**Product**
A floor-mounted, six-axis spray painting robot arm that carries a row of four automatic guns.

**Who needs it and why**
Contract painters coat phone shells, toys and cosmetics packs on spindle lines. Hand spraying gives uneven film, and full-size painting robots don't fit their booths.

**Performance**
- Payload 6 kg, centred 60 mm ahead of the tool flange.
- Reach at least 850 mm from the upright turning axis to the wrist centre.
- Arm joints at least 100°/s, wrist joints at least 200°/s.
- Swing at least 130° to each side, to reach the gun-wash station.
- Repeat a path within ±0.3 mm.
- Guns spread over a row at least 400 mm long.

**Must fit**
- Booth carriage: top 660 x 420 mm, with four M12 screws from below on 450 x 300 mm, centred.
- Tool flange ISO 9409-1-40-4-M6.
- Bought guns that clamp on a 12.7 mm bar, each with three 8 mm hoses.
- Supply 220 V, three-phase; motors 2.4 kW in total. The control cabinet stands outside the booth and is a separate product.

**Environment and service**
- Solvent mist and explosive vapour: certifiable to IEC 60079, IP65.
- No more than 165 kg with base and guns, for the customers' portable hoist.
- A fitter can replace any motor cable without cutting it or re-pinning a plug.

**Business**
- 150 robots a year.
- Build cost no more than US$8,000.
- The maker is a small machine builder. No single piece may need tooling above US$5,000, and two fitters do all final assembly.

**Design reasoning**

**Where six kilograms end up**

I start with the arm stretched out level, because that sizes every joint. I set 400 mm between shoulder and elbow, and 442 mm from the elbow to the wrist centre along a forearm line that lies 100 mm above the elbow axis. The shoulder axis sits 134 mm ahead of the waist axis. With the elbow at its 70° limit, the wrist is 851 mm from the shoulder, so the reach is 134 + 851 = 985 mm.

The payload's centre is 171 mm beyond the wrist centre. At the bend axis it asks 6 x 9.81 x 0.171 = 10 N m. At the elbow the lever is 0.62 m, for 37 N m, and at the shoulder 1.02 m, for 60 N m. The arm's own weight matters more. With it I estimate 84 N m at the elbow and 213 N m at the shoulder, still to be tested.

Two things follow. Weight must stay near the base, so the moving housings are aluminium; iron of the same walls would weigh 2.7 times as much. The wrist's motors must also stay out of the wrist. There they would add about 1.7 kg at the end of the arm and bring live wiring into the paint. I put all three wrist motors in a hood behind the forearm and drive the bend and twist axes through two nested shafts. No wire goes past the elbow. The 100 mm rise lets the hood's motors pass over the elbow's own motor and harness.

I weigh a yoke with an arm on both sides of the shoulder against a single arm on one side. The yoke is stiffer, but it needs a second set of bearings in line. I take the single arm and bring the elbow back across, so that the forearm lies in the waist's plane. The arm is a 104 x 52 mm box with 6 mm walls. At the hatch its section modulus is about 43,000 mm³, so the shoulder's 670 N m peak gives 16 MPa.

**Joints that leave their middle free**

A motor in line with its reducer is the simplest drive, but it closes the middle of the joint. The harness would then hang outside in the paint. Instead, waist, shoulder and elbow have hollow reducers, with the motor beside them on a toothed belt.

The belts also set the ratios:

- The shoulder has 24:48 teeth and 75:1, or 150:1 in all. A 750 W motor at 3,000 rpm gives 2.39 N m, so 358 N m before losses. The reducer's 270 N m is the limit, against the 213 asked. Speed is 18,000/150 = 120°/s.
- The waist has 120:1 and 150°/s, with the same motor and reducer.
- The elbow has 400 W, a 100:1 strain wave reducer and a 30:36 belt. It is rated at 115 N m against 84, and turns at 150°/s.
- Roll, bend and twist are each 80:1, for 225°/s. Their motors are 200, 200 and 100 W. The bend drive is rated at 29 N m.

The motors add up to 2.4 kW exactly. Every reducer comes last in its train, so play in belts and gears is divided down. The bend's mitre gears have 0.16 mm of play at a 15 mm radius. After the 24-tooth pulley and the 100:1 reducer, that is 0.08 mm at the farthest gun.

Acetal sleeves keep the cables off the reducers' fast inputs. Their bores are 30 mm in waist and shoulder and 23 mm in the elbow. The elbow's sleeve is the tight one: four power cables, four encoder cables, the purge cable and an earth wire fill 47% of it. The round plugs are 12 mm across, so made-up cables should pass one at a time, round plug first.

The same bores carry the answer to explosive vapour. Flameproof motors would be heavy and far larger, so I flush the joined cavities with clean air. It enters at the rear box, passes through the joints and leaves at the elbow's side cover through a 500 Pa relief valve. A flow switch proves the flushing before power comes on, and a switch at 50 Pa cuts it. Both are on intrinsically safe circuits with their own socket. Two cells stay live after the cut, to keep the encoders' turn counts. A resistor limits a short to 36 mA, but that circuit, encoders included, must still be proved intrinsically safe.

X-rings seal the three large joints. A 3.53 mm cord in a 3.15 mm groove is squeezed 11%, on hard-chromed reducer rims. Each of these joints also has a steel stop block with polyurethane pads, met 2° past the joint's range. At 670 N m and a 62 mm radius, the 10 mm stop pin sees 10.8 kN, or 138 MPa in shear. That is the drive's push alone. A moving arm's blow is harder, and must be worked out from its energy and the pads' give.

**Castings, plate and bar at 150 a year**

Shoulder, lower arm and elbow are hollow shapes with bosses on several sides. Die casting would give thinner walls, but its tools break the US$5,000 limit. Milling the shoulder from solid would start with a billet of over 40 kg. Cored sand castings in A356 serve the cost aim, with 6 to 7 mm general walls, 1° of draft and milling only at seats and covers.

The pedestal doesn't move, so weight matters less there. I weld it from S235: a 22 mm foot, a rolled 7.94 mm shell, a 12.7 mm back and a 16 mm deck. It needs no pattern. It is faced after welding, and a milled aluminium cap on top carries the whole waist drive. A 25.4 mm steel plate joins the foot to the carriage's screws.

The forearm is a 72 mm tube turned from 6061. Wrist fork and body are milled from the same alloy, and the shafts are turned from C45. Most covers are flat sheet on closed-cell FKM sponge, 1.5 mm thick, squeezed to 1 mm by a shim ring round each screw. Motors, reducers, belts, gears, bearings, seals and guns are bought.

The guns fix the bar at 12.7 mm. I make it of 42CrMo4 and nickel it. Four guns of 0.48 kg with the bar and its coupling put about 6.1 N m on its root, which is about 30 MPa.

**Hoses outside, cables inside**

Twelve hoses don't fit through the joints, so they run outside. They leave a coupling on the rear box in a free loop of 1.5 m. Nine pass a loose tie on the hood, the first gun's three run along its other side, and all fan out to the guns. The price is that the controller must keep roll and twist together within half a turn while hoses are on.

Motor cables unplug at both ends. The hood's motors also have short leads of their own, which are changed with the motor. A 92 x 204 mm opening in the rear box's side reaches the plugs, so the box can stay on while cables are changed.

**Building it with two fitters**

The waist drive is built on its cap and its belt tightened on the bench, then the cap is lowered onto the pedestal and screwed on from below. Shoulder, lower arm and elbow follow. Forearm and wrist are one bench-built unit that slides into the hood from the front. Then come the cables, covers and a leak test, and last the bar, guns and hoses.

**Against the brief**

- Payload: to be tested. The rated torques cover it, but the arm's weight is estimated. I rely on the top rating for this size of main reducer. Some units give nearer 245 N m, which leaves little over 213. The supplier must confirm 270 N m, or I need a larger unit.
- Reach: met, 985 mm.
- Speed: met, 120°/s at the slowest arm joint and 225°/s at the wrist.
- Swing: the joint gives 150° each way. The hose loop is to be tested at both ends.
- Path within ±0.3 mm: to be tested. The slim bar sags about 1 mm at its end when level, and will swing after hard stops. These must be softened until the swing fits. At the farthest gun, 1.58 m from the waist axis, 0.3 mm is 0.65 arcminutes, and the reducers' lost motion has to be worked out against that.
- Gun row: met, 455 mm from first to last.
- Carriage: met, with a 594 x 374 mm plate and M12 threads on 450 x 300 mm.
- Tool flange: met. The 50 mm rim, 40 mm bolt circle, four M6 threads and 25 mm pilot agree with ISO 9409-1-40-4-M6. The recesses for the flange's own eight screws reach 50 mm too. A seal on the flange would need a whole rim outside them, 56 mm across and so 6 mm too wide. I let the seal run on the reducer's 50 mm output behind the flange instead, and cut the recesses open to the side. The rim stands 6.5 mm clear of the wrist, and the cuts interrupt its front 4.2 mm.
- Gun bar and hoses: met, a 12.7 mm bar and 8 mm unions.
- Supply: met, 220 V and 2.4 kW.
- Mass: estimated at 148 kg, to be weighed.
- IP65 and IEC 60079: to be tested and certified. I expect small shrinkage voids in the shoulder's floor and at the elbow's boss, so both need a trial pour and a leak test. The wrist fork has only 3 mm of rim round its reducer for the gasket. If they leak, the castings need better feeding and the fork a wider rim.
- Cable replacement: to be tested. The last 12 mm plug through the full elbow sleeve is the doubtful one. If it jams, the plugs must be slimmer. The rear box's six power tails end on the power socket's pins, so they must be stocked ready-made with that socket.
- Final assembly by two fitters: to be tested on the first robot.
- Cost and tooling limits: not costed. Sand castings, welded plate, flat covers and catalogue drives are meant to serve them, but bought parts, patterns and core boxes must be quoted before release.

design.py (build123d, millimetres) builds the pieces and their assembly, and ends with product, the parts list, where each made piece names the folder of its shop programs. Its other words: bodies: what moves as one, the first standing still; joins: how the copies of a body hold; joints: a tree, each at 0 in the pose drawn; couples: gears, screws, belts and cables; cables: drawn only; order: each copy with the way it comes from, and how far; show: about six seconds of the product at work; stands: false if it is held, hung or bolted down; mounted: what a wall, door or bench holds; yearly: how many are made in a year; spec: the ratings, loads, sizes and flows of such a product; drives: what moves each axis; tools: tool points with their payload; tolerances: datums, sizes and fits that matter, by piece. Part 1 of 5:

FILE: design.py
"""Six-axis spray painting robot with a bar of four automatic guns."""

import functools
import math
from collections import defaultdict, namedtuple

from build123d import *


UP = (Align.CENTER, Align.CENTER, Align.MIN)
CUT = Mode.SUBTRACT

# ---------------------------------------------------------------- shop standards
PITCH = {3: 0.5, 4: 0.7, 5: 0.8, 6: 1, 8: 1.25, 12: 1.75}
TAP_DRILL = {3: 2.5, 4: 3.3, 5: 4.2, 6: 5, 8: 6.8, 12: 10.2}
CLEAR = {3: 3.4, 4: 4.5, 5: 5.5, 6: 6.6, 8: 9, 12: 13.5}
HEAD = {3: 5.5, 4: 7, 5: 8.5, 6: 10, 8: 13, 12: 18}  # ISO 4762
KEY = {3: 2.5, 4: 3, 5: 4, 6: 5, 8: 6, 12: 10}
SINK = 2.24  # ISO 10642 head, in diameters
KEYWAY = {8: (3, 1.4), 14: (5, 2.3), 19: (6, 2.8)}  # DIN 6885, on the motors' shafts: width, depth in the hub
WRIST_KEY, KEY_L, KEY_SEAT, KEY_AT = (2, 1), 10, 1.2, 5.5  # DIN 6885 A, in the wrist's drives: the same; its length, its depth in the shaft, and its middle from the hub's end
WASHERS = {3: (3.2, 7, 0.5), 4: (4.3, 9, 0.8), 5: (5.3, 10, 1), 6: (6.4, 12, 1.6), 8: (8.4, 16, 1.6)}  # ISO 7089
GRUB, GEAR_GRUB = {3: 4, 4: 6, 5: 10}, 3  # length of a set screw
NOTCH, NOTCH_DEPTH = 3.175, 3  # an axis is at zero when a gauge key lies in the notches on both sides of its joint
DRILL_POINT = 140
EDGE = 0.5  # lead-in chamfer
DOWEL_POSITION = 0.02  # diameter of the zone for a dowel's hole beside a pilot
PLAY = 0.02  # taken off a pilot; room for retaining compound at a bearing's seat
GRIP = 0.02  # a dowel's hole is so much smaller where it stays, and so much larger in the piece that comes off
NICKEL_ROOM = 0.03  # left in a fit for its plating
DRAFT = 1
THIN, SHEET, THICK = 1.52, 2.28, 3.04  # cover gauges
GASKET, GASKET_GAP = 1.5, 1  # closed-cell sponge, free and squeezed; a shim ring round each screw sets the gap
SHIM = {3: 6, 4: 8}  # DIN 988
BACKLASH = 0.08

# ---------------------------------------------------------------- axes and pose
SHOULDER_AHEAD, SHOULDER_HEIGHT = 134, 488
ARM_LENGTH = 400
FOREARM_RISE = 100
HOOD_FRONT = -130
WRIST_AHEAD = 312  # from the hood's front to the wrist centre
ARM_LEAN, FOREARM_DIP, ROLL_POSE, BEND_POSE = 4, 11, -1.3, 90
TWIST_POSE = 90 - FOREARM_DIP
WAIST_RANGE, SHOULDER_RANGE, ELBOW_RANGE = (-150, 150), (-60, 90), (-70, 70)
ROLL_RANGE, BEND_RANGE, TWIST_RANGE = 170, 120, 360

# ---------------------------------------------------------------- bought drives
Motor = namedtuple("Motor", "side corner length pilot spigot circle screw shaft reach plain leads")  # plain holes in its flange, in place of threads; flying leads, in place of sockets
MOTOR_750 = Motor(80, 104, 140, 70, 3, 90, 6, 19, 35, False, False)
MOTOR_400 = Motor(60, 76, 119, 50, 3, 70, 4, 14, 30, True, False)
MOTOR_200 = Motor(60, 76, 100, 50, 3, 70, 4, 14, 30, True, True)
MOTOR_100 = Motor(40, 52, 96, 30, 2.5, 46, 3, 8, 25, True, True)
MOTOR_SLIDE = 0.75  # of a motor with plain holes, each way on its screws
SOCKET_D, SOCKET_H, SOCKETS_FROM_END, GLANDS = 13, 8, (26, 10), (10, -10)  # power and brake; encoder and thermal protector

Reducer = namedtuple("Reducer", "flange circle body depth output output_circle screw bore input input_circle input_screw input_end ratio pin spring_pin buffer", defaults=(0, 0, 0))
MAIN = Reducer(140, 124, 108, 22, 90, 72, 8, 36, 54, 45, 4, 32, 75, 10, 8, 14)  # waist and shoulder
SMALL = Reducer(115, 103, 90, 24, 76, 60, 5, 29, 42, 35.5, 3, 34, 100, 8, 6, 10)  # elbow
LEAST = Reducer(90, 81, 70, 22, 52, 36, 5, 21, 32, 26.5, 3, 32, 50)  # roll
FLANGE_T, OUTPUT_RISE, OUTPUT_PILOT, WEB, SPRING_PIN = 10, 24, 2, 12, 24
STOP_ANGLE, STOP_PIN, STOP_PIN_IN, STOP_FLOAT, BUFFER_L, OVERRUN = 22.5, 30, 8, 0.5, 14, 2
Step = namedtuple("Step", "half top")  # of the stop block: half its angle, and its height above the reducer's seat
STOP_EARS, STOP_FOOT, STOP_LUG = Step(29.5, 13.5), Step(15.5, 19), Step(6.5, 29.5)
GROOVE_FLOOR, GROOVE_CORNER = STOP_LUG.top + 0.5, 3.3
SKIRT_GAP, SKIRT_PLAY = 2, 0.6  # between a link's skirt and the housing under it, and the rim of the reducer's flange
SEAL_CORD, SEAL_DEPTH, SEAL_W, SEAL_RISE = 3.53, 3.15, 4, 4  # AS568 X-ring on that rim, and its groove in the skirt
SLEEVE_FLANGE, SLEEVE_RIM, SLEEVE_BORE_WALL = 3, 19, 3
MAIN_SLEEVE_L, SMALL_SLEEVE_L = 102, 92

UNIT_D, UNIT_L, UNIT_END, UNIT_STEP, UNIT_CIRCLE, UNIT_RISE = 70, 23, 57.5, 3, 64, 30  # flat wrist reducer, from its back face; both ends are stepped down
UNIT_OUTPUT, UNIT_OUTPUT_CIRCLE, UNIT_SPIGOT, UNIT_SHAFT, UNIT_RATIO = 50, 42, 16, 12, 100

Belt = namedtuple("Belt", "pitch width teeth driver driven")
WAIST_BELT, SHOULDER_BELT, ELBOW_BELT = Belt(5, 15, 85, 30, 48), Belt(5, 25, 92, 24, 48), Belt(5, 15, 80, 30, 36)
ROLL_BELT, HOOD_BELT, CHEEK_BELT = Belt(3, 9, 74, 30, 48), Belt(3, 9, 52, 30, 30), Belt(3, 9, 64, 30, 24)
HTD = {3: (0.38, 1.15, 2, 0.85), 5: (0.57, 1.95, 3.3, 1.17)}  # pitch line to land, tooth depth, tooth width, back
Pulley = namedtuple("Pulley", "belt teeth bore hub hub_length screw flanged key")
WAIST_PULLEY = Pulley(WAIST_BELT, WAIST_BELT.driver, 19, 31, 8, 4, True, KEYWAY[19])
SHOULDER_PULLEY = Pulley(SHOULDER_BELT, SHOULDER_BELT.driver, 19, 31, 8, 4, True, KEYWAY[19])
ELBOW_PULLEY = Pulley(ELBOW_BELT, ELBOW_BELT.driver, 14, 26, 8, 4, True, KEYWAY[14])
ROLL_PULLEY = Pulley(ROLL_BELT, ROLL_BELT.driver, 14, 24, 7, 3, False, KEYWAY[14])
BEND_PULLEY = Pulley(HOOD_BELT, HOOD_BELT.driver, 14, 24, 7, 3, False, KEYWAY[14])
TUBE_PULLEY = Pulley(HOOD_BELT, HOOD_BELT.driven, 15, 23, 7, 3, True, WRIST_KEY)
TWIST_PULLEY = Pulley(HOOD_BELT, HOOD_BELT.driver, 8, 16, 6, 3, False, KEYWAY[8])
SHAFT_PULLEY = Pulley(HOOD_BELT, HOOD_BELT.driven, 8, 16, 6, 3, True, WRIST_KEY)
CROSS_PULLEY = Pulley(CHEEK_BELT, CHEEK_BELT.driver, 8, 14, 0.5, 3, True, WRIST_KEY)
CHEEK_PULLEY = Pulley(CHEEK_BELT, CHEEK_BELT.driven, 8, 14, 0.5, 3, False, WRIST_KEY)
INPUT_OVER, WAIST_INPUT_OVER = 2, 8  # how far a driven pulley reaches over its reducer's input
COLLAR = (9.6, 0.5)  # what bears on a small bearing's inner ring
Mitre = namedtuple("Mitre", "teeth face bore hub back collar")  # module 1; back: from the apex
TUBE_MITRE, CROSS_MITRE, SMALL_MITRE = Mitre(30, 4.5, 15, 23, 40, 17.8), Mitre(30, 4.5, 8, 16, 24, COLLAR[0]), Mitre(20, 4, 8, 14, 24, COLLAR[0])


def centres(belt):
    """The distance between the axes at which the belt is taut."""
    free = belt.pitch * (belt.teeth - (belt.driver + belt.driven) / 2)
    step = belt.pitch * (belt.driven - belt.driver) / math.tau
    return round((free + math.sqrt(free ** 2 - 8 * step ** 2)) / 4, 1)


def belt_middle(pulley):
    """From the hub's end to the middle of the belt."""
    return pulley.hub_length + 1.5 + pulley.belt.width / 2


def belt_level(reducer, belt, over=INPUT_OVER):
    """From a reducer's seat to the middle of the belt that drives it."""
    return over - INPUT_OVER - reducer.input_end - belt.width / 2


def mirrored(points):
    return points + [(-x, y) for x, y in points[::-1]]


def circle_of(d, count, start=0, z=0):
    return [Pos(d / 2 * math.cos(a), d / 2 * math.sin(a), z) for a in (math.radians(start + 360 * k / count) for k in range(count))]


def at(frame, places):
    return [frame * place for place in places]


def level(z, points):
    return [Pos(x, y, z) for x, y in points]


FLIP = Rot(180, 0, 0)


def under(places):
    return [place * FLIP for place in places]


def lift(places, by):
    return [place * Pos(0, 0, by) for place in places]


def facing(origin, way, x=None):
    return Plane(origin, x_dir=x, z_dir=way).location


# ---------------------------------------------------------------- base (origin on the waist axis, on the floor)
PLATE_FRONT, PLATE_REAR, PLATE_W, PLATE_T = -214, 380, 374, 25.4
PLATE_ANCHORS, ANCHOR_THREAD = under(level(0, [(x, y) for x in (-150, 300) for y in (-150, 150)])), 15  # M12 from the carriage below
PLATE_EYES = [(-197, -63), (-197, 160), (360, -160), (360, 160)]  # M12, for the eye bolts by which robot and plate are lifted in
PLATE_BOND, BOND_THREAD = Pos(-143, -43, PLATE_T), 15  # M8, for the booth's bonding strap
TRAP_X, TRAP_Y, TRAP_L, TRAP_W, TRAP_RIM = -159, 64, 80, 128, 16
TRAP_SCREWS = level(0, [(32, y) for y in (-20, 55)])
FOOT_FRONT, FOOT_W, FOOT_T, FOOT_CORNER, FOOT_SINK, FOOT_CBORE = -117, 308, 22, 8, 7, 20
FOOT_TOP = PLATE_T + FOOT_T
FOOT_BOLTS = [(x, y) for x in (-95, 196) for y in (-137, 137)]
FOOT_DOWELS, FOOT_DOWEL, FOOT_DOWEL_L, DOWEL_FLOAT = [(-40, -129), (140, 129)], 10, 40, 1  # the second dowel of a pair stands in a slot
NOSE_R, PEDESTAL_REAR, PEDESTAL_TOP = 108, 218, 330
SHELL_T, BACK_T, DECK_T, FOOT_RIM, SHELL_EDGE = 7.94, 12.7, 16, 16, 0.3
SHELL_REAR, SHELL_H = PEDESTAL_REAR - BACK_T, PEDESTAL_TOP - FOOT_TOP
DECK_UNDER = PEDESTAL_TOP - DECK_T
DECK_HOLE, DECK_OPENING = 40, 126  # for the harness and for the waist motor
WAIST_CENTRES, ADAPTER_D, ADAPTER_T = centres(WAIST_BELT), 122, 8  # the waist motor's plate, which slides under the cap to tighten the belt
ADAPTER_SCREWS = level(0, [(x, y) for x in (-17, 17) for y in (-49, 49)])
BOX_W, BOX_H, BOX_DEPTH, BOX_T, BOX_BEND, BOX_GAP = 184, 258, 140, 1.9, 2, 0.2
BOX_MIDDLE = 179
FRAME_W, FRAME_H, WINDOW_W, WINDOW_H = 214, 296, 140, 210
FRAME_SCREWS = level(0, [(x, y) for x in (-101, 101) for y in (-110, -8, 93, 139)])
BOX_HATCH = facing((-BOX_W / 2, 0, BOX_DEPTH / 2), (-1, 0, 0), (0, 0, 1))  # in the box's far side, for the plugs and the cells
BOX_HATCH_SIZE, BOX_HATCH_OPENING = (124, 236, 6), (92, 204, 10)
BOX_HATCH_SCREWS = level(0, [(x, y) for x in (-54, 54) for y in (-108, -36, 36, 108)])
CLINCH_SHANK, CLINCH_BODY = (5.4, 0.9), (7.9, 2)  # self-clinching nut M4
BOX_CONNECTOR = facing((0, BOX_T - BOX_H / 2, 58), (0, 1, 0), (1, 0, 0))  # on the box's floor, where the six power cables unplug
BACK_EARTH, BOX_EARTH, EARTH_THREAD, STUD_D = Pos(40, -115), (0, -85), 6, 4
BOARD_W, BOARD_H, BOARD_T, BOARD_Y, BOARD_RISE = 120, 90, 1.6, 76, 10
BOARD_HOLES = [(x, y) for x in (-55, 55) for y in (-40, 40)]
ENCODER_PLUGS = [(x, y) for y in (-32, -18) for x in (-30, 0, 30)]
TRUNK_PLUG, CELL_HOLDERS = (36, 8), [(-27, 2), (-27, 23)]
CELL_HOLES = [hole for holder in CELL_HOLDERS for hole in at(Pos(*holder), level(0, [(-23.24, 6), (23.24, -6)]))]
SOCKET_THREAD, PORT_THREAD = 40, 16
POWER_SOCKET, SIGNAL_SOCKET, PURGE_INLET = (55, -93), (45, -14), (-55, -90)
PURGE_SOCKET = (-65, -28)  # intrinsically safe, 50 clear of every other terminal (IEC 60079-11)
COUPLING_Y, COUPLING_H, COUPLING_SPREAD, COUPLING_SCREWS = 60, 58, 1.9, (-30, 30)
CAP_NOSE, CAP_TAIL, CAP_SPAN, CAP_H = 88, 68, 138, 47
CAP_ROOM, CAP_ROOM_ENDS, CAP_DOME, CAP_DOME_D = 25, (56, 34), 30, 40
CAP_SCREWS = [(-57.6, s * 57.6) for s in (-1, 1)] + [(70, s * 71.5) for s in (-1, 1)] + [(178, s * 46.5) for s in (-1, 1)]
CAP_DOWELS, CAP_DOWEL = [(-81.5, 0), (199.5, 0)], 6
PRY_ANGLE, PRY_W, PRY_H = -66, 14, 3
CAP_TOP = PEDESTAL_TOP + CAP_H
WAIST_MARK, ARM_MARK = 0, 180  # where the zero notches stand: behind the collar; on the arm ahead of each boss

# ---------------------------------------------------------------- shoulder, arm and elbow: x to the rear, y up, z to the arm's side
SEAT_Z = 147  # face of both oblong bosses
COVER_SINK = THICK + GASKET_GAP
SHOULDER_NEAR, SHOULDER_FAR, SHOULDER_WALL = 125, -133, 7
SHOULDER_NOSE_Y, SHOULDER_NOSE_R, SHOULDER_REAR, SHOULDER_CORNER, SHOULDER_SLOPE = 8, 89, 230, 40, 7.5
SHOULDER_FLOOR, SHOULDER_ROOF, SHOULDER_CEILING = 8, 85, 78
SHOULDER_BOSS = (78, 65)
COLLAR_D = 163
ROOF = Pos(0, SHOULDER_NOSE_Y) * Rot(0, 0, -SHOULDER_SLOPE) * Pos(0, SHOULDER_ROOF) * Rot(-90, 0, 0)
LID = ROOF * Pos(96, (-SHOULDER_FAR - SHOULDER_NEAR) / 2)
LID_L, LID_W, LID_T, LID_OPENING = 174, 242, 7.94, (152, 216)
LID_SCREWS = level(0, [(x, y) for x in (-62, 62) for y in (-115, 115)])
WAIST_SEAT = Pos(SHOULDER_AHEAD, CAP_TOP - SHOULDER_HEIGHT) * Rot(-90, 0, 0)
SHOULDER_EARTH = WAIST_SEAT * Pos(-66, -38, OUTPUT_RISE + WEB)
Bay = namedtuple("Bay", "motor belt face wall opening cover screws")  # where a belt motor sits
SHOULDER_BAY = Bay(MOTOR_750, SHOULDER_BELT, 75, 9, 94, 120, 108)
ELBOW_BAY = Bay(MOTOR_400, ELBOW_BELT, 82, 8, 56, 86, 71)
BAY_ACCESS, BAY_SLOT = 13, 8  # for the head and the shank of a screw that goes into a motor's flange
BAY_STOCK, BAY_SLIDE, BAY_RIM = 2, 1, 4
CORNER, BLEND = 4, 2.5  # cast edges: outside and inside

ARM_W, ARM_BACK, ARM_FACE, ARM_WALL, ARM_EDGE, ARM_PARTING = 104, 153, 205, 6, 5, 170
ARM_RIM = 206
ArmEnd = namedtuple("ArmEnd", "reducer y boss room screws start travel")
ARM_ENDS = (ArmEnd(MAIN, 0, 158, 132, 143, 44, (-SHOULDER_RANGE[1], -SHOULDER_RANGE[0])), ArmEnd(SMALL, ARM_LENGTH, 132, 109, 119, 24, ELBOW_RANGE))
WEB_OUTER = SEAT_Z + OUTPUT_RISE + WEB
ARM_EARTH = Pos(0, -38, WEB_OUTER)
HATCH = Pos(0, 208, ARM_FACE - COVER_SINK)
HATCH_W, HATCH_L, HATCH_OPENING, HATCH_PAD = 64, 116, (43, 96), 6.5
HATCH_SCREWS = level(0, [(x, y) for x in (-26.5, 26.5) for y in (-44, 44)])

ELBOW_NEAR, ELBOW_STEP, ELBOW_FAR, ELBOW_WALL, ELBOW_FAR_WALL = 128, 30, -86, 6, 9
ELBOW_BODY, ELBOW_SPAN, ELBOW_BOSS = (76, 63), 125, (66, 53)
HOOD_R, HOOD_CROWN, HOOD_UNDER, HOOD_REAR = 70, 124, 43, 181
KEEL = [(-75, HOOD_UNDER), (-35, -25), (ELBOW_SPAN, -25)]
HOOD_RIM, HOOD_CORNER, HOOD_BOSS_L = 3, 8, 19
SIDE = Pos(ELBOW_SPAN, 0, ELBOW_FAR) * FLIP
SIDE_OPENING, SIDE_COVER, SIDE_SCREWS = 94, 114, circle_of(104, 6, 30)
PURGE_OUTLET, PURGE_SWITCH = (18, -20), (18, 20)  # in the side cover, where the purge ends
CONNECTOR = Pos(-11, -8) * FLIP  # inside the side cover, where the harness and the leads of the hood's motors plug in
CONNECTOR_BLOCK, CONNECTOR_PLUG, CONNECTOR_SCREWS = (20, 44, 47), (12, 14), level(0, [(0, -14), (0, 14)])
CONNECTOR_ROWS, CONNECTOR_LAYERS = {"bend": -14, "roll": 0, "twist": 14}, (40, 27)
SIDE_EARTH = CONNECTOR * Pos(0, -44)
ELBOW_EARTH = Pos(163, 0, ELBOW_BAY.face - BAY_STOCK) * Rot(0, 180, 0)
ELBOW_CLAMP = Pos(0, KEEL[1][1] + ELBOW_WALL) * Rot(-DRAFT, 0, 0) * facing((0, 0, 18), (0, 1, 0), (0, 0, 1))  # keeps the joint's twist off the harness's plugs
TIE_BASE = Pos(-108, 97, HOOD_R)
RATING_PLATE = (110, 40, 0.8)

# ---------------------------------------------------------------- roll unit: z along the forearm from the hood's front, y up
FRONT_T, FRONT_GAP = 12, 0.2
FRONT_SCREWS = [(-45, -47.5), (45, -47.5), (-47, 62), (47, 62)]
FRONT_BOSSES = (5, 5, 6.5, 6.5)
ROLL_SEAT = Pos(0, 0, -28) * Rot(0, 0, 22.5)
ROLL_FLOOR, ROLL_BACK, ROLL_POCKET, ROLL_CHANNEL = ROLL_SEAT.position.Z + FLANGE_T, -74, 92, 68
ROLL_SIDE, ROLL_CROWN = [(30, -47), (62, -30), (62, 24), (55, 50)], [(33, 56), (31, 77), (24, 82), (8, 85.5)]  # half the outline of the housing's walls, and what the motor's plate adds to it
ROLL_PLATE_T, ROLL_PLATE_SCREWS, ROLL_DOWELS, ROLL_DOWEL = 12.7, mirrored([(50, -24), (54, 14)]), mirrored([(54, -6)]), 4
RING_D, RING_T, RING_PILOT, RING_CIRCLE, RING_SINK, ROLL_SEAL = 92, 11, 2, 81, 5, (60, 70, 7)
SPINDLE_D, SPINDLE_NOSE, SPINDLE_FLOOR, SPINDLE_ROOM = ROLL_SEAL[0], 60, 6, 46
POSTS, POST_D, POST_L, POST_PILOT, POST_SPIGOT = [(-44, 33), (44, 33), (-7, -34)], 15.875, 37, 10, 3
ROLL_MOTOR_FACE = ROLL_BACK - ROLL_PLATE_T
MOTOR_PLATE_Z, MOTOR_PLATE_T = ROLL_MOTOR_FACE - POST_L, 6.35
MOTOR_FACE = MOTOR_PLATE_Z - MOTOR_PLATE_T
MOTOR_PLATE = mirrored([(62.5, -41), (62.5, 24), (53, 43), (33, 43), (33, 20.5)])
MOTOR_ANGLE = 18.5  # of the wrist's two motors, below the roll axis
HoodMotor = namedtuple("HoodMotor", "motor pulley turn face belt_z")
HOOD_MOTORS = {"roll": HoodMotor(MOTOR_200, ROLL_PULLEY, 90, ROLL_MOTOR_FACE, ROLL_SEAT.position.Z + belt_level(LEAST, ROLL_BELT)),
               "bend": HoodMotor(MOTOR_200, BEND_PULLEY, -MOTOR_ANGLE, MOTOR_FACE, ROLL_MOTOR_FACE - 14),
               "twist": HoodMotor(MOTOR_100, TWIST_PULLEY, 180 + MOTOR_ANGLE, MOTOR_FACE, ROLL_MOTOR_FACE - 27)}
TUBE_BEARING, SHAFT_BEARING = (15, 24, 5), (8, 12, 3.5)
TUBE_D, TUBE_BORE, TUBE_END, SHAFT_D, SHAFT_END = 15.875, 11, ROLL_MOTOR_FACE - 20, 9.525, ROLL_MOTOR_FACE - 40.5

FOREARM_D, FOREARM_COLLAR, FOREARM_COLLAR_END, FOREARM_START = 72, 88, 78, 12
FOREARM_BORE, CARRIER_D, CARRIER_IN, CARRIER_OUT = 44.45, 48, 27, 4
RADIAL_Z, RADIAL_SEAT, RADIAL_CBORE, RADIAL_POSE = 23, 37, 11, -14

# ---------------------------------------------------------------- wrist: origin at its centre, x to the rear, z along the bend axis
FORK_FRONT, FORK_REAR, FORK_W, FORK_H, FORK_EDGE = -38, 77, 76, 126, 2
FOREARM_END = WRIST_AHEAD - FORK_REAR
BODY_H, BODY_W, BODY_GAP, BODY_BLEND = 40, UNIT_OUTPUT, 1, 8.5
CROSS_X = 55
CHEEK_FLOOR, CHEEK_POCKET, ROLLER_ROOM, CHEEK_OVERLAP = 48, (73.2, 44), 21, 2
UNIT_BACK = BODY_H / 2 + UNIT_RISE
UNIT_SEAT = UNIT_BACK - UNIT_L + UNIT_STEP
CARTRIDGE_D, CARTRIDGE_RIM, GEAR_ROOM, CARTRIDGE_LOCK = 33, 36, 34, 37
CROSS_BEARING, BEARING_FLANGE = (8, 16, 5), (18, 1.1)
CARTRIDGE_IN, CARTRIDGE_OUT = SMALL_MITRE.back + BEARING_FLANGE[1], CHEEK_FLOOR + 1.5
PULLEY_SEAT = CARTRIDGE_OUT + BEARING_FLANGE[1]
CROSS_SHAFT_IN, CROSS_SHAFT_OUT, SMALL_SHAFT = 11, 62.5, CROSS_BEARING[0] - PLAY
TENSIONER, TENSIONER_THROW, TENSIONER_H, ROLLER_D, ROLLER_W = Pos(35.5, 17.6, CHEEK_FLOOR), 2, 14, 16, 10  # the roller is turned about its screw until the belt is taut
ROLLER = TENSIONER * Pos(-TENSIONER_THROW, 0)
SUPPORT_BEARING, SUPPORT_Z = (50, 65, 7), 28  # it floats in the fork, and comes out with the trunnion
BEND_SEAL, TRUNNION_SEAL, TWIST_SEAL, CHEEK_LIP = (UNIT_OUTPUT, 58, 4), (55, 65, 5), (UNIT_OUTPUT, UNIT_D, 8), BODY_H / 2 + BODY_GAP + 1
TRUNNION_NOSE, TRUNNION_IN, TRUNNION_FACE, TRUNNION_BOSS, TRUNNION_BORE = 24, 13, SUPPORT_Z + SUPPORT_BEARING[2], 25, 19
FORK_SCREWS, FORK_SEAT, FORK_CBORE = [(y, z) for y in (-26, 26) for z in (-13, 13)], 56, 10
CHEEK_SCREWS = [(x, side * y) for x, y in ((-31, 31), (27, 32), (69, 30)) for side in (-1, 1)]
BREATHER, BREATHER_THREAD = facing((62, FORK_W / 2, -53), (0, 1, 0), (1, 0, 0)), 8
NOSE_D, NOSE_BACK, NOSE_SEAT, NOSE_RIM = 76, 67, 76, 104.5
NOSE_UNIT = NOSE_SEAT - UNIT_STEP
NOSE_BEARING = (8, 22, 7)
OUTPUT_SCREWS, OUTPUT_DOWEL, BODY_TURN = circle_of(UNIT_OUTPUT_CIRCLE, 8, 22.5), Pos(-UNIT_OUTPUT_CIRCLE / 2, 0), 22.5
BODY_SCREWS = [place for k, place in enumerate(circle_of(UNIT_OUTPUT_CIRCLE, 8)) if k % 4]  # none on the line of the nose
BODY_DOWEL = Rot(0, 0, -BODY_TURN) * OUTPUT_DOWEL
TOOL_D, TOOL_T, TOOL_CIRCLE, TOOL_PILOT, TOOL_RECESS = 50, 8, 40, 25, 4  # ISO 9409-1-40-4-M6
TOOL_FACE = NOSE_UNIT + UNIT_RISE + TOOL_T
HOLDER_D, HOLDER_T, HOLDER_ROOT, HOLDER_END = 56, 8.5, 2, 180
BAR_D, BAR_END = 12.7, 615
SLEEVE_START, SLEEVE_STEP, SLEEVE_END, SLEEVE_D = 154, 200, 236, (32, 26)
SLEEVE_SCREWS = (160, 172, 190, 222)
GUNS_AT = (140, 300, 450, 595)
GUN_RISE, GUN_W = 16, 22
AIR_WAY, PAINT_WAY = Vector(0.88, -0.15, -0.45).normalized(), Vector(0.3, -0.9, -0.15).normalized()
AIR_PORTS, PAINT_PORT, UNION_L = ((10, -2, 9), (10, 0, -4)), (-39, -4, 2), 26

# ---------------------------------------------------------------- frames, in the pose
BOX = facing((PEDESTAL_REAR + GASKET_GAP + THICK + BOX_DEPTH, 0, BOX_MIDDLE), (-1, 0, 0), (0, -1, 0))
BACK = facing((PEDESTAL_REAR, 0, BOX_MIDDLE), (1, 0, 0), (0, 1, 0))
WAIST = Pos(0, 0, CAP_TOP)
SHOULDER = Pos(-SHOULDER_AHEAD, 0, SHOULDER_HEIGHT) * Rot(90, 0, 0)
ARM = SHOULDER * Rot(0, 0, -ARM_LEAN)
ELBOW = ARM * Pos(0, ARM_LENGTH) * Rot(0, 0, ARM_LEAN + FOREARM_DIP)
HOOD = Pos(HOOD_FRONT, FOREARM_RISE) * Rot(0, -90, 0)
ROLL = ELBOW * HOOD
FOREARM = ROLL * Rot(0, 0, ROLL_POSE)
FORK_ON_FOREARM = facing((0, 0, WRIST_AHEAD), (0, 1, 0), (0, 0, -1))
FORK = FOREARM * FORK_ON_FOREARM
WRIST = FORK * Rot(0, 0, BEND_POSE - 180)
NOSE = Rot(0, 90, 0)
TWIST = WRIST * NOSE
TOOL = TWIST * Rot(0, 0, TWIST_POSE)
SEAT = Pos(0, 0, SEAT_Z)


# ================================================================ sketches and features that pieces share
def broken(points, edge=EDGE):
    """A turned section, (diameter, z) anticlockwise, with its square outside corners chamfered."""
    out = []
    for before, here, after in zip(points[-1:] + points[:-1], points, points[1:] + points[:1]):
        a, b, c = (Vector(d / 2, z) for d, z in (before, here, after))
        back, on = (a - b).normalized(), (c - b).normalized()
        if b.X > 0 and on.cross(back).Z > 0.99 and min((a - b).length, (c - b).length) > 2.1 * edge:
            out += [(2 * p.X, p.Y) for p in (b + back * edge, b + on * edge)]
        else:
            out.append(here)
    return out


def section(points, edge=0):
    with BuildSketch(Plane.XZ) as half:
        Polygon(*[(d / 2, z) for d, z in (broken(points, edge) if edge else points)], align=None)
    return half.sketch


def point_of(d):
    return d / 2 / math.tan(math.radians(DRILL_POINT / 2))


@functools.cache
def blind(d, depth):
    """A drilled hole with the drill's point."""
    with BuildPart() as hole:
        revolve(section([(0, -depth - point_of(d)), (d, -depth), (d, 0), (0, 0)]), Axis.Z)
    return hole.part


@functools.cache
def tapped(d, depth):
    """A blind thread, drilled three pitches deeper."""
    with BuildPart() as hole:
        add(blind(TAP_DRILL[d], depth + 3 * PITCH[d]))
        with Locations((0, 0, -depth)):
            Cylinder(d / 2, depth, align=UP)
    return hole.part


def oblong(radii, span):
    """Two circles, span apart along x, and their tangents."""
    front, rear = radii
    sine = (front - rear) / span
    cosine = math.sqrt(1 - sine ** 2)
    a, b = (front * sine, front * cosine), (span + rear * sine, rear * cosine)
    with BuildSketch() as shape:
        with BuildLine():
            ThreePointArc(a, (-front, 0), (a[0], -a[1]))
            Line((a[0], -a[1]), (b[0], -b[1]))
            ThreePointArc((b[0], -b[1]), (span + rear, 0), b)
            Line(b, a)
        make_face()
    return shape.sketch


def round_nosed(radius, rear):
    with BuildSketch() as shape:
        with BuildLine():
            ThreePointArc((0, radius), (-radius, 0), (0, -radius))
            Polyline((0, -radius), (rear, -radius), (rear, radius), (0, radius))
        make_face()
    return shape.sketch


def disc(d):
    with BuildSketch() as shape:
        Circle(d / 2)
    return shape.sketch


def panel(width, height, corner):
    with BuildSketch() as shape:
        RectangleRounded(width, height, corner)
    return shape.sketch


def drafted(outline, low, high, parting=0, edge=0):
    """The outline at the parting, drawn both ways with draft; edge rounds the two end faces."""
    with BuildPart() as block:
        for end in (high, low):
            extrude(Pos(0, 0, parting) * outline, amount=abs(end - parting), dir=(0, 0, math.copysign(1, end - parting)), taper=DRAFT)
        if edge:
            ends = block.faces().filter_by(Plane.XY).sort_by(Axis.Z)
            fillet(ends[0].edges() + ends[-1].edges(), edge)
    return block.part


def creases(solid):
    """The edges at which two faces meet at an angle."""
    sides = defaultdict(list)
    for face in solid.faces():
        for edge in face.edges():
            sides[edge].append(face.normal_at(edge @ 0.5))
    return [edge for edge, normals in sides.items() if normals[0].get_angle(normals[-1]) > 15]


def involute(radius, pitch_radius, module):
    """Half the angle that a tooth takes at that radius."""
    base = pitch_radius * math.cos(math.radians(20))
    roll = lambda r: math.tan(angle := math.acos(min(1, base / r))) - angle
    return (math.pi * module / 2 - BACKLASH) / (2 * pitch_radius) + roll(pitch_radius) - roll(radius)


def keyway(bore, key):
    width, depth = key
    with BuildSketch() as slot:
        Rectangle(bore / 2 + depth, width, align=(Align.MIN, Align.CENTER))
    return slot.sketch


def radial(z, radius, turn=90):
    """A place on a hub that looks outward."""
    return Rot(0, 0, turn) * Pos(radius, 0, z) * Rot(0, 90, 0)


def key_at(z, d):
    """The floor of a key's seat in a shaft of that diameter."""
    return radial(z, d / 2 - KEY_SEAT, 0)


def key_outline(length=KEY_L):
    with BuildSketch() as shape:
        SlotOverall(length, WRIST_KEY[0])
    return shape.sketch


def pulley_screw_z(pulley):
    """In the hub; through the teeth if the hub is too short."""
    return (pulley.hub_length + COLLAR[1]) / 2 if pulley.hub_length > pulley.screw else belt_middle(pulley)


def dowel_slot(dowels, d, slide=DOWEL_FLOAT):
    """For the second of two dowels: it lies along the line through both."""
    (x0, y0), (x1, y1) = dowels
    with BuildSketch() as slot:
        with Locations((x1, y1)):
            SlotCenterToCenter(2 * slide, d + GRIP, math.degrees(math.atan2(y1 - y0, x1 - x0)))
    return slot.sketch


Notch = namedtuple("Notch", "place length depth", defaults=(20, NOTCH_DEPTH))  # it runs along x from its place, in the face that z looks out of


def notch(mark):
    with BuildPart() as cut:
        with BuildSketch(Plane(mark.place * Pos(mark.length / 2, 0, -mark.depth))):
            SlotOverall(mark.length, NOTCH)
        extrude(amount=mark.depth + 0.5)
    return cut.part


def skirt_notch(reducer, angle):
    return Notch(Rot(0, 0, angle) * Pos(reducer.flange / 2 + SEAL_DEPTH + 2, 0, SKIRT_GAP) * FLIP)


def housing_notch(reducer, angle):
    return Notch(Rot(0, 0, angle) * Pos(reducer.flange / 2 + 2, 0))


def flange_holes(reducer, z=0):
    return circle_of(reducer.circle, 8, 0, z)


def output_holes(reducer, z=0):
    return circle_of(reducer.output_circle, 8, 22.5, z)


def spring_pin_holes(reducer, z=0):
    return circle_of(reducer.output_circle, 2, 0, z)


def input_holes(reducer, z=0):
    return circle_of(reducer.input_circle, 6, 0, z)


def sleeve_holes(reducer, z=0):
    return circle_of(reducer.bore + 10, 2, 0, z)


def stop_place(reducer, z=0):
    return circle_of(reducer.circle, 1, STOP_ANGLE, z)[0]


def stop_slot(reducer):
    """The pilot centres a reducer; the stop pin only clocks it, and so stands in a slot that points at the axis."""
    pin = stop_place(reducer).position
    return dowel_slot([(0, 0), (pin.X, pin.Y)], reducer.pin, STOP_FLOAT)


def motor_holes(motor, z=0):
    return circle_of(motor.circle, 4, 45, z)


def band(inner, outer, corner=0):
    """The face between two arcs, each given by its ends and its middle."""
    with BuildSketch() as shape:
        with BuildLine():
            ThreePointArc(*outer)
            Line(outer[2], inner[2])
            ThreePointArc(*inner[::-1])
            Line(inner[0], outer[0])
        make_face()
        if corner:
            fillet(shape.vertices(), corner)
    return shape.sketch


def stop_groove(reducer, travel, inset=0):
    """The arc in which the stop block's lug runs; a little past the joint's range, each end lies flat on a buffer."""
    start, end = STOP_ANGLE + travel[0] - OVERRUN - STOP_LUG.half, STOP_ANGLE + travel[1] + OVERRUN + STOP_LUG.half
    point = lambda r, ahead, angle: Vector(math.sqrt(r ** 2 - ahead ** 2), ahead).rotate(Axis.Z, angle)
    inner, outer = ((point(r, inset - BUFFER_L, start), point(r, 0, (start + end) / 2), point(r, BUFFER_L - inset, end)) for r in (reducer.body / 2 - 2 + inset, reducer.flange / 2 + SKIRT_PLAY - 0.2 - inset))
    return band(inner, outer, max(0, GROOVE_CORNER - inset))


def skirt_steps(reducer):
    """Diameter and height above the reducer's seat of each step of a link's skirt: room for the flange and for the body, output pilot."""
    return [(reducer.flange + 2 * SKIRT_PLAY, STOP_FOOT.top + 1), (reducer.body + 1, OUTPUT_RISE - OUTPUT_PILOT), (reducer.output, OUTPUT_RISE)]


def output_seat(reducer, travel, mark):
    """What is machined out of a link where it sits on a reducer; origin on the reducer's seat."""
    with BuildPart() as cut:
        for d, height in skirt_steps(reducer):
            Cylinder(d / 2, height, align=UP)
        with Locations((0, 0, SEAL_RISE)):
            Cylinder(reducer.flange / 2 + SEAL_DEPTH, SEAL_W, align=UP)
        Cylinder(reducer.bore / 2 - 1, OUTPUT_RISE + WEB + 1, align=UP)
        extrude(stop_groove(reducer, travel), amount=GROOVE_FLOOR, dir=(0, 0, 1))
        with Locations(*output_holes(reducer)):
            Cylinder(CLEAR[reducer.screw] / 2, OUTPUT_RISE + WEB + 1, align=UP)
        with Locations(*spring_pin_holes(reducer)):
            Cylinder(reducer.spring_pin / 2, OUTPUT_RISE + WEB + 2 * BAY_STOCK, align=UP)
        with Locations(*sleeve_holes(reducer)):
            Cylinder(1.5, OUTPUT_RISE + WEB + 1, align=UP)
        add(notch(skirt_notch(reducer, mark)))
    return cut.part


FLANGE_THREAD = {8: 14, 5: 13}
STOP_DEPTH = STOP_PIN + 0.5 - FLANGE_T - STOP_PIN_IN  # the pin stands on its slot's floor, and the stop block shuts it in


def housing_seat(reducer, depth, mark):
    """What is machined out of a housing for a reducer; origin on the seat."""
    with BuildPart() as cut:
        with Locations((0, 0, -depth)):
            Cylinder(reducer.body / 2, depth, align=UP)
        with Locations(*flange_holes(reducer)):
            add(tapped(reducer.screw, FLANGE_THREAD[reducer.screw]))
        extrude(stop_slot(reducer), amount=STOP_DEPTH, dir=(0, 0, -1))
        add(notch(housing_notch(reducer, mark)))
    return cut.part


def stop_sector(reducer, step):
    """The stop block's outline at one of its steps, between the reducer's body and the rim of its flange."""
    inner, outer = ([Vector(r, 0).rotate(Axis.Z, side * step.half) for side in (-1, 0, 1)] for r in (reducer.body / 2 + 0.5, reducer.flange / 2 - 0.5))
    return band(inner, outer)


def stop_holes(reducer):
    """For its two screws, and for the stop pin between them."""
    return [Rot(0, 0, angle) * Pos(reducer.circle / 2, 0) for angle in (-STOP_ANGLE, STOP_ANGLE, 0)]


def stop_block(reducer):
    """Two of the flange's screws hold it down by its ears, and the stop pin under its lug passes the blow to the flange in shear."""
    *screws, pin = stop_holes(reducer)
    with BuildPart() as block:
        for floor, step in ((FLANGE_T, STOP_EARS), (STOP_EARS.top, STOP_FOOT), (STOP_FOOT.top, STOP_LUG)):
            extrude(Pos(0, 0, floor) * stop_sector(reducer, step), amount=step.top - floor, dir=(0, 0, 1))
        with Locations(*lift(screws, STOP_EARS.top)):
            Hole(CLEAR[reducer.screw] / 2)
        with Locations(pin * Pos(0, 0, FLANGE_T) * FLIP):
            add(blind(reducer.pin + GRIP, STOP_PIN_IN), mode=CUT)
    return block.part


def make_main_stop_block():
    return stop_block(MAIN)


def make_elbow_stop_block():
    return stop_block(SMALL)


def bay_screws(bay, z=0):
    return circle_of(bay.screws, 4, 0, z)


def bay_pilot(bay):
    with BuildSketch() as slot:
        SlotCenterToCenter(2 * BAY_SLIDE, bay.motor.pilot)
    return slot.sketch


def bay_wall(bay, rear, low):
    """The cast bulkhead that carries a belt motor; origin on the motor's axis."""
    reach = bay.motor.corner / 2 + BAY_RIM
    with BuildPart() as wall:
        with BuildSketch(Plane.XY.offset(bay.face - BAY_STOCK)):
            Polygon((-reach, low), (rear, low), (rear, reach), (-reach, reach), align=None)
            fillet(vertices().group_by(Axis.X)[0].sort_by(Axis.Y)[-1], 12)
        extrude(amount=bay.wall + 2 * BAY_STOCK)
    return wall.part


def bay_cuts(bay):
    """Cover recess, opening, screw seats, pilot slot and motor face of a belt motor's bay."""
    with BuildPart() as cut:
        with Locations((0, 0, SEAT_Z - COVER_SINK)):
            Cylinder(bay.cover / 2 + 0.3, COVER_SINK, align=UP)
        with Locations((0, 0, bay.face + bay.wall + 2 * BAY_STOCK)):
            Cylinder(bay.opening / 2, SEAT_Z - bay.face - bay.wall - 2 * BAY_STOCK, align=UP)
        if bay.motor.plain:  # screwed from behind, so that the gasket's seat stays whole
            with Locations(*motor_holes(bay.motor, bay.face)):
                Cylinder(bay.motor.screw / 2, bay.wall + 2 * BAY_STOCK, align=UP)
        else:
            with Locations(*motor_holes(bay.motor, bay.face + bay.wall)):
                Cylinder(BAY_ACCESS / 2, SEAT_Z - bay.face - bay.wall, align=UP)
            with Locations(*motor_holes(bay.motor, bay.face)):
                Cylinder(BAY_SLOT / 2, bay.wall, align=UP)
        extrude(Pos(0, 0, bay.face) * bay_pilot(bay), amount=bay.wall + 2 * BAY_STOCK)
        with Locations((0, 0, bay.face - 2 * BAY_STOCK)):
            Cylinder(bay.motor.corner / 2 + 2 * BAY_SLIDE, 2 * BAY_STOCK, align=UP)
        with Locations(*bay_screws(bay, SEAT_Z - COVER_SINK)):
            add(tapped(3, 8))
    return cut.part


def cover(outline, thickness, screws, screw, sunk=False, opening=None):
    """A flat cover with its screw holes."""
    with BuildPart() as plate:
        extrude(outline, amount=thickness, dir=(0, 0, 1))
        if opening:
            extrude(opening, amount=thickness, dir=(0, 0, 1), mode=CUT)
        with Locations(*lift(screws, thickness)):
            if sunk:
                CounterSinkHole(CLEAR[screw] / 2, SINK * screw / 2, thickness, 90)
            else:
                Hole(CLEAR[screw] / 2, thickness)
    return plate.part


def gasket(outline, opening, screws, screw):
    """It lies on both sides of each screw, and holds the shim rings in its holes."""
    with BuildPart() as sponge:
        with BuildSketch():
            add(outline)
            add(opening, mode=CUT)
            with Locations(*screws):
                Circle(SHIM[screw] / 2, mode=CUT)
        extrude(amount=GASKET)
    return sponge.part


# ================================================================ base
def plate_outline():
    with BuildSketch() as shape:
        with Locations(((PLATE_FRONT + PLATE_REAR) / 2, 0)):
            RectangleRounded(PLATE_REAR - PLATE_FRONT, PLATE_W, 4)
        with Locations((TRAP_X, TRAP_Y)):  # service opening
            RectangleRounded(TRAP_L - 2 * TRAP_RIM, TRAP_W - 2 * TRAP_RIM, 10, mode=CUT)
    return shape.sketch


def make_mounting_plate():
    with BuildPart() as plate:
        extrude(plate_outline(), amount=PLATE_T, dir=(0, 0, 1))
        with Locations(*level(PLATE_T, FOOT_BOLTS + PLATE_EYES)):
            Hole(6)
        with Locations(*PLATE_ANCHORS):
            add(tapped(12, ANCHOR_THREAD), mode=CUT)
        with Locations(PLATE_BOND):
            add(tapped(8, BOND_THREAD), mode=CUT)
        with Locations(*level(PLATE_T, FOOT_DOWELS)):
            Hole((FOOT_DOWEL - GRIP) / 2)
        with Locations(*at(Pos(TRAP_X, TRAP_Y, PLATE_T), TRAP_SCREWS)):
            add(tapped(4, 10), mode=CUT)
    return plate.part


def make_plate_cover():
    return cover(panel(TRAP_L, TRAP_W, 2), THICK, TRAP_SCREWS, 4)


def foot_outline():
    with BuildSketch() as shape:
        with Locations(((FOOT_FRONT + PEDESTAL_REAR) / 2, 0)):
            RectangleRounded(PEDESTAL_REAR - FOOT_FRONT, FOOT_W, FOOT_CORNER)
        add(round_nosed(NOSE_R - FOOT_RIM, PEDESTAL_REAR - FOOT_RIM - 6), mode=CUT)
        fillet([v for v in shape.vertices() if abs(v.Y) < NOSE_R and v.X > NOSE_R], 12)
    return shape.sketch


def make_pedestal_foot():
    with BuildPart() as foot:
        extrude(foot_outline(), amount=FOOT_T, dir=(0, 0, 1))
        with Locations(*level(FOOT_T, FOOT_BOLTS)):
            CounterBoreHole(CLEAR[12] / 2, FOOT_CBORE / 2, FOOT_SINK)
        with Locations(FOOT_DOWELS[0]):
            Hole((FOOT_DOWEL + GRIP) / 2)
        extrude(dowel_slot(FOOT_DOWELS, FOOT_DOWEL), amount=FOOT_T, mode=CUT)
    return foot.part


def make_pedestal_shell():
    with BuildPart() as shell:
        extrude(round_nosed(NOSE_R, SHELL_REAR), amount=SHELL_H)
        chamfer(shell.edges().group_by(Axis.Z)[-1].sort_by(Axis.X)[:-1], SHELL_EDGE)  # cut when the welded pedestal is faced
        extrude(round_nosed(NOSE_R - SHELL_T, SHELL_REAR), amount=SHELL_H, mode=CUT)
    return shell.part


def back_outline():
    with BuildSketch() as shape:
        with Locations((0, FOOT_TOP + SHELL_H / 2 - BOX_MIDDLE)):
            Rectangle(2 * NOSE_R, SHELL_H)
        RectangleRounded(WINDOW_W, WINDOW_H, 12, mode=CUT)
    return shape.sketch


def make_pedestal_back():
    with BuildPart() as back:
        extrude(back_outline(), amount=-BACK_T)
        with Locations(*FRAME_SCREWS):
            add(tapped(4, 8), mode=CUT)
        with Locations(BACK_EARTH):
            add(tapped(4, EARTH_THREAD), mode=CUT)
    return back.part


def deck_outline():
    return round_nosed(NOSE_R - SHELL_T, SHELL_REAR)


def make_pedestal_deck():
    with BuildPart() as deck:
        extrude(deck_outline(), amount=-DECK_T)
        Hole(DECK_HOLE / 2)
        with Locations((WAIST_CENTRES, 0)):
            Hole(DECK_OPENING / 2)
        with Locations(*CAP_SCREWS):
            Hole(CLEAR[6] / 2)
        with Locations(*CAP_DOWELS):
            Hole((CAP_DOWEL - GRIP) / 2)
    return deck.part


ADAPTER = [(MOTOR_750.pilot + PLAY, 0), (ADAPTER_D, 0), (ADAPTER_D, ADAPTER_T), (MOTOR_750.pilot + PLAY, ADAPTER_T)]
ADAPTER_HOLE = 6 + 2 * BAY_SLIDE


def make_waist_motor_plate():
    with BuildPart() as plate:
        revolve(section(ADAPTER, EDGE), Axis.Z)
        with Locations(*ADAPTER_SCREWS):
            Hole(ADAPTER_HOLE / 2)
        with Locations(*motor_holes(MOTOR_750, ADAPTER_T)):
            CounterSinkHole(CLEAR[6] / 2, SINK * 3, ADAPTER_T, 90)
    return plate.part


def box_holes():
    """Holes in the rear wall: place and diameter."""
    return ([(p, SOCKET_THREAD + 0.5) for p in (POWER_SOCKET, SIGNAL_SOCKET)] + [(p, PORT_THREAD + 0.5) for p in (PURGE_INLET, PURGE_SOCKET)]
            + [((x, y + BOARD_Y), 4.2) for x, y in BOARD_HOLES] + [((x, COUPLING_Y), CLEAR[5]) for x in COUPLING_SCREWS] + [(BOX_EARTH, STUD_D)])


def box_side_holes():
    """Holes round the hatch and in the floor: place and diameter."""
    return [(place, CLINCH_SHANK[0]) for place in at(BOX_HATCH, BOX_HATCH_SCREWS)] + [(place, CLEAR[4]) for place in at(BOX_CONNECTOR, CONNECTOR_SCREWS)]

def make_rear_box():  # its corner seams are welded shut with the frame, but drawn open as they leave the brake
    outer = BOX_BEND + BOX_T
    with BuildPart() as box:
        for plane, across, along, ear in ((Plane.XZ, BOX_W, BOX_H, outer), (Plane.YZ, BOX_H, BOX_W, BOX_BEND - BOX_GAP)):
            with BuildSketch(plane) as channel:
                with Locations((0, BOX_DEPTH)):
                    RectangleRounded(across, 2 * BOX_DEPTH, outer)
                    RectangleRounded(across - 2 * BOX_T, 2 * (BOX_DEPTH - BOX_T), BOX_BEND, mode=CUT)
                    Rectangle(2 * across, 2 * BOX_DEPTH, align=(Align.CENTER, Align.MIN), mode=CUT)
            extrude(amount=along / 2 - outer, both=True)
            with BuildSketch(plane):
                with Locations(*[(side * (across - BOX_T) / 2, outer + BOX_T) for side in (-1, 1)]):
                    Rectangle(BOX_T, BOX_DEPTH - outer - BOX_T, align=(Align.CENTER, Align.MIN))
            extrude(amount=along / 2 - outer + ear, both=True)
        for (x, y), d in box_holes():
            with Locations((x, y, BOX_T)):
                Hole(d / 2, BOX_T)
        extrude(BOX_HATCH * panel(*BOX_HATCH_OPENING), amount=-BOX_T, mode=CUT)
        for place, d in box_side_holes():
            with Locations(place):
                Hole(d / 2, BOX_T)
    return box.part


def make_box_hatch():
    return cover(panel(*BOX_HATCH_SIZE), THICK, BOX_HATCH_SCREWS, 4)


def make_box_hatch_gasket():
    return gasket(panel(*BOX_HATCH_SIZE), panel(*BOX_HATCH_OPENING), BOX_HATCH_SCREWS, 4)


def make_box_frame():
    return cover(panel(FRAME_W, FRAME_H, 3), THICK, FRAME_SCREWS, 4, opening=panel(BOX_W - 12, BOX_H - 12, 5))


def make_box_gasket():
    return gasket(panel(FRAME_W, FRAME_H, 3), panel(BOX_W - 12, BOX_H - 12, 5), FRAME_SCREWS, 4)


def make_encoder_board():
    with BuildPart() as board:
        Box(BOARD_W, BOARD_H, BOARD_T, align=UP)
        with Locations(*BOARD_HOLES):
            Hole(1.6)
        with Locations(*CELL_HOLES):
            Hole(1.3)
    return board.part


def cap_room():
    return oblong(CAP_ROOM_ENDS, WAIST_CENTRES)


CAP_THREADS, CAP_DOWEL_IN = CAP_SCREWS + [(WAIST_CENTRES + p.position.X, p.position.Y) for p in ADAPTER_SCREWS], 11


def make_waist_cap():
    with BuildPart() as cap:
        extrude(oblong((CAP_NOSE, CAP_TAIL), CAP_SPAN), amount=CAP_H)
        extrude(cap_room(), amount=CAP_ROOM, dir=(0, 0, 1), mode=CUT)
        with Locations((WAIST_CENTRES, 0)):
            Cylinder(CAP_DOME_D / 2, CAP_DOME, align=UP, mode=CUT)
        with Locations((0, 0, CAP_H)):
            add(housing_seat(MAIN, CAP_H - CAP_ROOM, WAIST_MARK), mode=CUT)
        with Locations(*under(level(0, CAP_THREADS))):
            add(tapped(6, 16), mode=CUT)
        with Locations(Pos(*CAP_DOWELS[0]) * FLIP):
            add(blind(CAP_DOWEL + GRIP, CAP_DOWEL_IN), mode=CUT)
        extrude(dowel_slot(CAP_DOWELS, CAP_DOWEL), amount=CAP_DOWEL_IN, mode=CUT)
        with BuildSketch():
            add(pry_slot())
        extrude(amount=PRY_H, mode=CUT)
    return cap.part


def pry_slot():
    with BuildSketch() as slot:
        with Locations(Pos(CAP_SPAN, 0) * Rot(0, 0, PRY_ANGLE) * Pos(CAP_TAIL + 6, 0)):
            RectangleRounded(20, PRY_W, 3.5)
    return slot.sketch


def sleeve_section(reducer, length):
    outside, inside, rim = reducer.bore - 2 - 0.1, reducer.bore - 2 * SLEEVE_BORE_WALL, reducer.bore + SLEEVE_RIM
    return [(inside, -length), (outside, -length), (outside, 0), (rim, 0), (rim, SLEEVE_FLANGE), (inside + 3, SLEEVE_FLANGE), (inside, 0)]


def sleeve(reducer, length):
    with BuildPart() as tube:
        revolve(section(sleeve_section(reducer, length), EDGE), Axis.Z)
        with Locations(*sleeve_holes(reducer, SLEEVE_FLANGE)):
            Hole(CLEAR[3] / 2, SLEEVE_FLANGE)
    return tube.part


def make_main_sleeve():
    return sleeve(MAIN, MAIN_SLEEVE_L)


def make_elbow_sleeve():
    return sleeve(SMALL, SMALL_SLEEVE_L)


# ================================================================ shoulder
def shoulder_outline(nose, floor, rear, corner, heel):
    """Round nose, flat floor, upright rear, and a roof that falls to the rear."""
    slope = math.radians(SHOULDER_SLOPE)
    crest = (nose * math.sin(slope), SHOULDER_NOSE_Y + nose * math.cos(slope))
    with BuildSketch() as shape:
        with BuildLine():
            ThreePointArc(crest, (-nose, SHOULDER_NOSE_Y), (0, floor))
            Polyline((0, floor), (rear, floor), (rear, crest[1] - (rear - crest[0]) * math.tan(slope)), crest)
        make_face()
        fillet(shape.vertices().group_by(Axis.X)[-1].sort_by(Axis.Y)[-1], corner)
        fillet(shape.vertices().group_by(Axis.X)[-1].sort_by(Axis.Y)[0], heel)
    return shape.sketch


@functools.cache
def shoulder_skin(stock=0):
    with BuildPart() as skin:
        add(drafted(shoulder_outline(SHOULDER_NOSE_R, SHOULDER_NOSE_Y - SHOULDER_NOSE_R, SHOULDER_REAR, SHOULDER_CORNER, 8), SHOULDER_FAR, SHOULDER_NEAR, edge=CORNER))
        extrude(Pos(0, 0, SHOULDER_NEAR - CORNER) * oblong(SHOULDER_BOSS, centres(SHOULDER_BELT)), amount=SEAT_Z + stock - SHOULDER_NEAR + CORNER, taper=DRAFT)
        fillet(skin.edges(Select.NEW), BLEND)
        with Locations(WAIST_SEAT * Pos(0, 0, SKIRT_GAP - stock) * Rot(0, 0, 90)):
            Cylinder(COLLAR_D / 2, 34 + stock, align=UP)
        fillet(skin.edges(Select.NEW), BLEND)
    return skin.part


@functools.cache
def shoulder_room():
    """The core: the room, less the motor's bulkhead, and the opening under the lid."""
    nose = SHOULDER_NOSE_R - SHOULDER_FLOOR
    with BuildPart() as room:
        add(drafted(shoulder_outline(nose, SHOULDER_NOSE_Y - nose, SHOULDER_REAR - SHOULDER_WALL, SHOULDER_CORNER - SHOULDER_WALL, 8), SHOULDER_FAR + SHOULDER_WALL, SHOULDER_NEAR - SHOULDER_WALL, edge=CORNER))
        with Locations(ROOF * Pos(0, 0, SHOULDER_CEILING - SHOULDER_ROOF)):
            Box(600, 400, 20, align=UP, mode=CUT)
        extrude(LID * Pos(0, 0, -16) * panel(*LID_OPENING, 10), amount=40)
        with Locations((centres(SHOULDER_BELT), 0)):
            add(bay_wall(SHOULDER_BAY, 100, -100), mode=CUT)
        fillet(room.edges(Select.NEW).filter_by(Plane.XY), BLEND)
    return room.part


WAIST_SEATS = at(WAIST_SEAT, output_holes(MAIN, OUTPUT_RISE + WEB))
WAIST_SPOT, SLEEVE_SPOT = 17, 60


def make_shoulder():
    with BuildPart() as housing:
        add(shoulder_skin())
        add(shoulder_room(), mode=CUT)
        with Locations(ROOF):
            Box(600, 400, 20, align=UP, mode=CUT)
        with Locations(*at(LID, LID_SCREWS)):
            Hole(2, 14)
        with Locations(WAIST_SEAT):
            add(output_seat(MAIN, WAIST_RANGE, WAIST_MARK), mode=CUT)
        with Locations(*WAIST_SEATS, SHOULDER_EARTH):
            Cylinder(WAIST_SPOT / 2, 10, align=UP, mode=CUT)
        with Locations(SHOULDER_EARTH):
            add(tapped(4, EARTH_THREAD), mode=CUT)
        with Locations(WAIST_SEAT * Pos(0, 0, OUTPUT_RISE + WEB)):
            Cylinder(SLEEVE_SPOT / 2, 10, align=UP, mode=CUT)
        with Locations(SEAT):
            add(housing_seat(MAIN, SEAT_Z - SHOULDER_NEAR + SHOULDER_WALL, ARM_MARK), mode=CUT)
        with Locations((centres(SHOULDER_BELT), 0)):
            add(bay_cuts(SHOULDER_BAY), mode=CUT)
    return housing.part


def lid_middle():
    return panel(LID_OPENING[0] - 3, LID_OPENING[1] - 3, 10)


def make_shoulder_lid():
    with BuildPart() as lid:
        add(cover(panel(LID_L, LID_W, 6), THIN, LID_SCREWS, 4))
        extrude(lid_middle(), amount=LID_T - THIN, dir=(0, 0, -1))  # keeps the rim flat on its gasket
    return lid.part


def make_lid_gasket():
    return gasket(panel(LID_L, LID_W, 6), panel(*LID_OPENING, 10), LID_SCREWS, 4)


def make_shoulder_motor_cover():
    return cover(disc(SHOULDER_BAY.cover), THICK, bay_screws(SHOULDER_BAY), 3, sunk=True)


def make_shoulder_motor_gasket():
    return gasket(disc(SHOULDER_BAY.cover), disc(SHOULDER_BAY.opening), bay_screws(SHOULDER_BAY), 3)


# ================================================================ lower arm
def rim_screws(end, z=0):
    return circle_of(end.screws, 6, end.start, z)


@functools.cache
def arm_skin(stock=0):
    with BuildPart() as skin:
        with BuildSketch(Plane.XZ):
            lean = math.tan(math.radians(DRAFT))
            side = [(ARM_W / 2 - lean * abs(z - ARM_PARTING), z) for z in (ARM_BACK, ARM_PARTING, ARM_FACE)]
            Polygon(*side, *[(-x, z) for x, z in side[::-1]], align=None)
            fillet([v for v in vertices() if abs(v.Y - ARM_PARTING) > 1 and abs(v.Z - ARM_PARTING) > 1], ARM_EDGE)
        extrude(amount=-ARM_LENGTH)
        for end in ARM_ENDS:
            with Locations((0, end.y)):
                add(drafted(disc(end.boss), SEAT_Z + SKIRT_GAP - stock, ARM_RIM + stock, ARM_PARTING))
    return skin.part


@functools.cache
def arm_room():
    """The core: the box's hollow, the hatch's opening and the rooms under both covers."""
    with BuildPart() as room:
        with BuildSketch(Plane.XZ):
            with Locations((0, (ARM_BACK + ARM_FACE) / 2)):
                RectangleRounded(ARM_W - 2 * ARM_WALL, ARM_FACE - ARM_BACK - 2 * ARM_WALL, CORNER)
        extrude(amount=-ARM_LENGTH)
        extrude(HATCH * panel(HATCH_W + 12, HATCH_L + 12, 8), amount=-HATCH_PAD, mode=CUT)
        extrude(HATCH * Pos(0, 0, -15) * panel(*HATCH_OPENING, 8), amount=40)
        for end in ARM_ENDS:
            with Locations((0, end.y, SEAT_Z)):
                Cylinder(end.boss / 2, WEB_OUTER + BAY_STOCK - SEAT_Z, align=UP, mode=CUT)
            with BuildPart():
                with Locations((0, end.y, WEB_OUTER + BAY_STOCK)):
                    Cylinder(end.room / 2, 44, align=UP)
                fillet(edges().sort_by(Axis.Z)[0], CORNER)
    return room.part


def web_spot(reducer):
    return reducer.output_circle + 2 * reducer.screw + 4


def make_lower_arm():
    with BuildPart() as arm:
        add(arm_skin())
        add(arm_room(), mode=CUT)
        for end in ARM_ENDS:
            with Locations((0, end.y, SEAT_Z)):
                add(output_seat(end.reducer, end.travel, ARM_MARK), mode=CUT)
            with Locations((0, end.y, WEB_OUTER)):
                Cylinder(web_spot(end.reducer) / 2, 2 * BAY_STOCK, align=UP, mode=CUT)
            with Locations(*at(Pos(0, end.y), rim_screws(end, ARM_RIM))):
                add(tapped(3, 8), mode=CUT)
        with Locations(ARM_EARTH):
            add(tapped(4, EARTH_THREAD), mode=CUT)
        extrude(HATCH * panel(HATCH_W + 0.6, HATCH_L + 0.6, 3.3), amount=COVER_SINK + 1, mode=CUT)
        with Locations(*at(HATCH, HATCH_SCREWS)):
            Hole(1.5, HATCH_PAD)
    return arm.part


def make_shoulder_joint_cover():
    return cover(disc(ARM_ENDS[0].boss - 2), THICK, rim_screws(ARM_ENDS[0]), 3, sunk=True)


def make_shoulder_joint_gasket():
    return gasket(disc(ARM_ENDS[0].boss - 2), disc(ARM_ENDS[0].room), rim_screws(ARM_ENDS[0]), 3)


def make_elbow_joint_cover():
    return cover(disc(ARM_ENDS[1].boss - 2), THICK, rim_screws(ARM_ENDS[1]), 3, sunk=True)


def make_elbow_joint_gasket():
    return gasket(disc(ARM_ENDS[1].boss - 2), disc(ARM_ENDS[1].room), rim_screws(ARM_ENDS[1]), 3)


def make_arm_hatch():
    return cover(panel(HATCH_W, HATCH_L, 3), THICK, HATCH_SCREWS, 3)


def make_hatch_gasket():
    return gasket(panel(HATCH_W, HATCH_L, 3), panel(*HATCH_OPENING, 8), HATCH_SCREWS, 3)
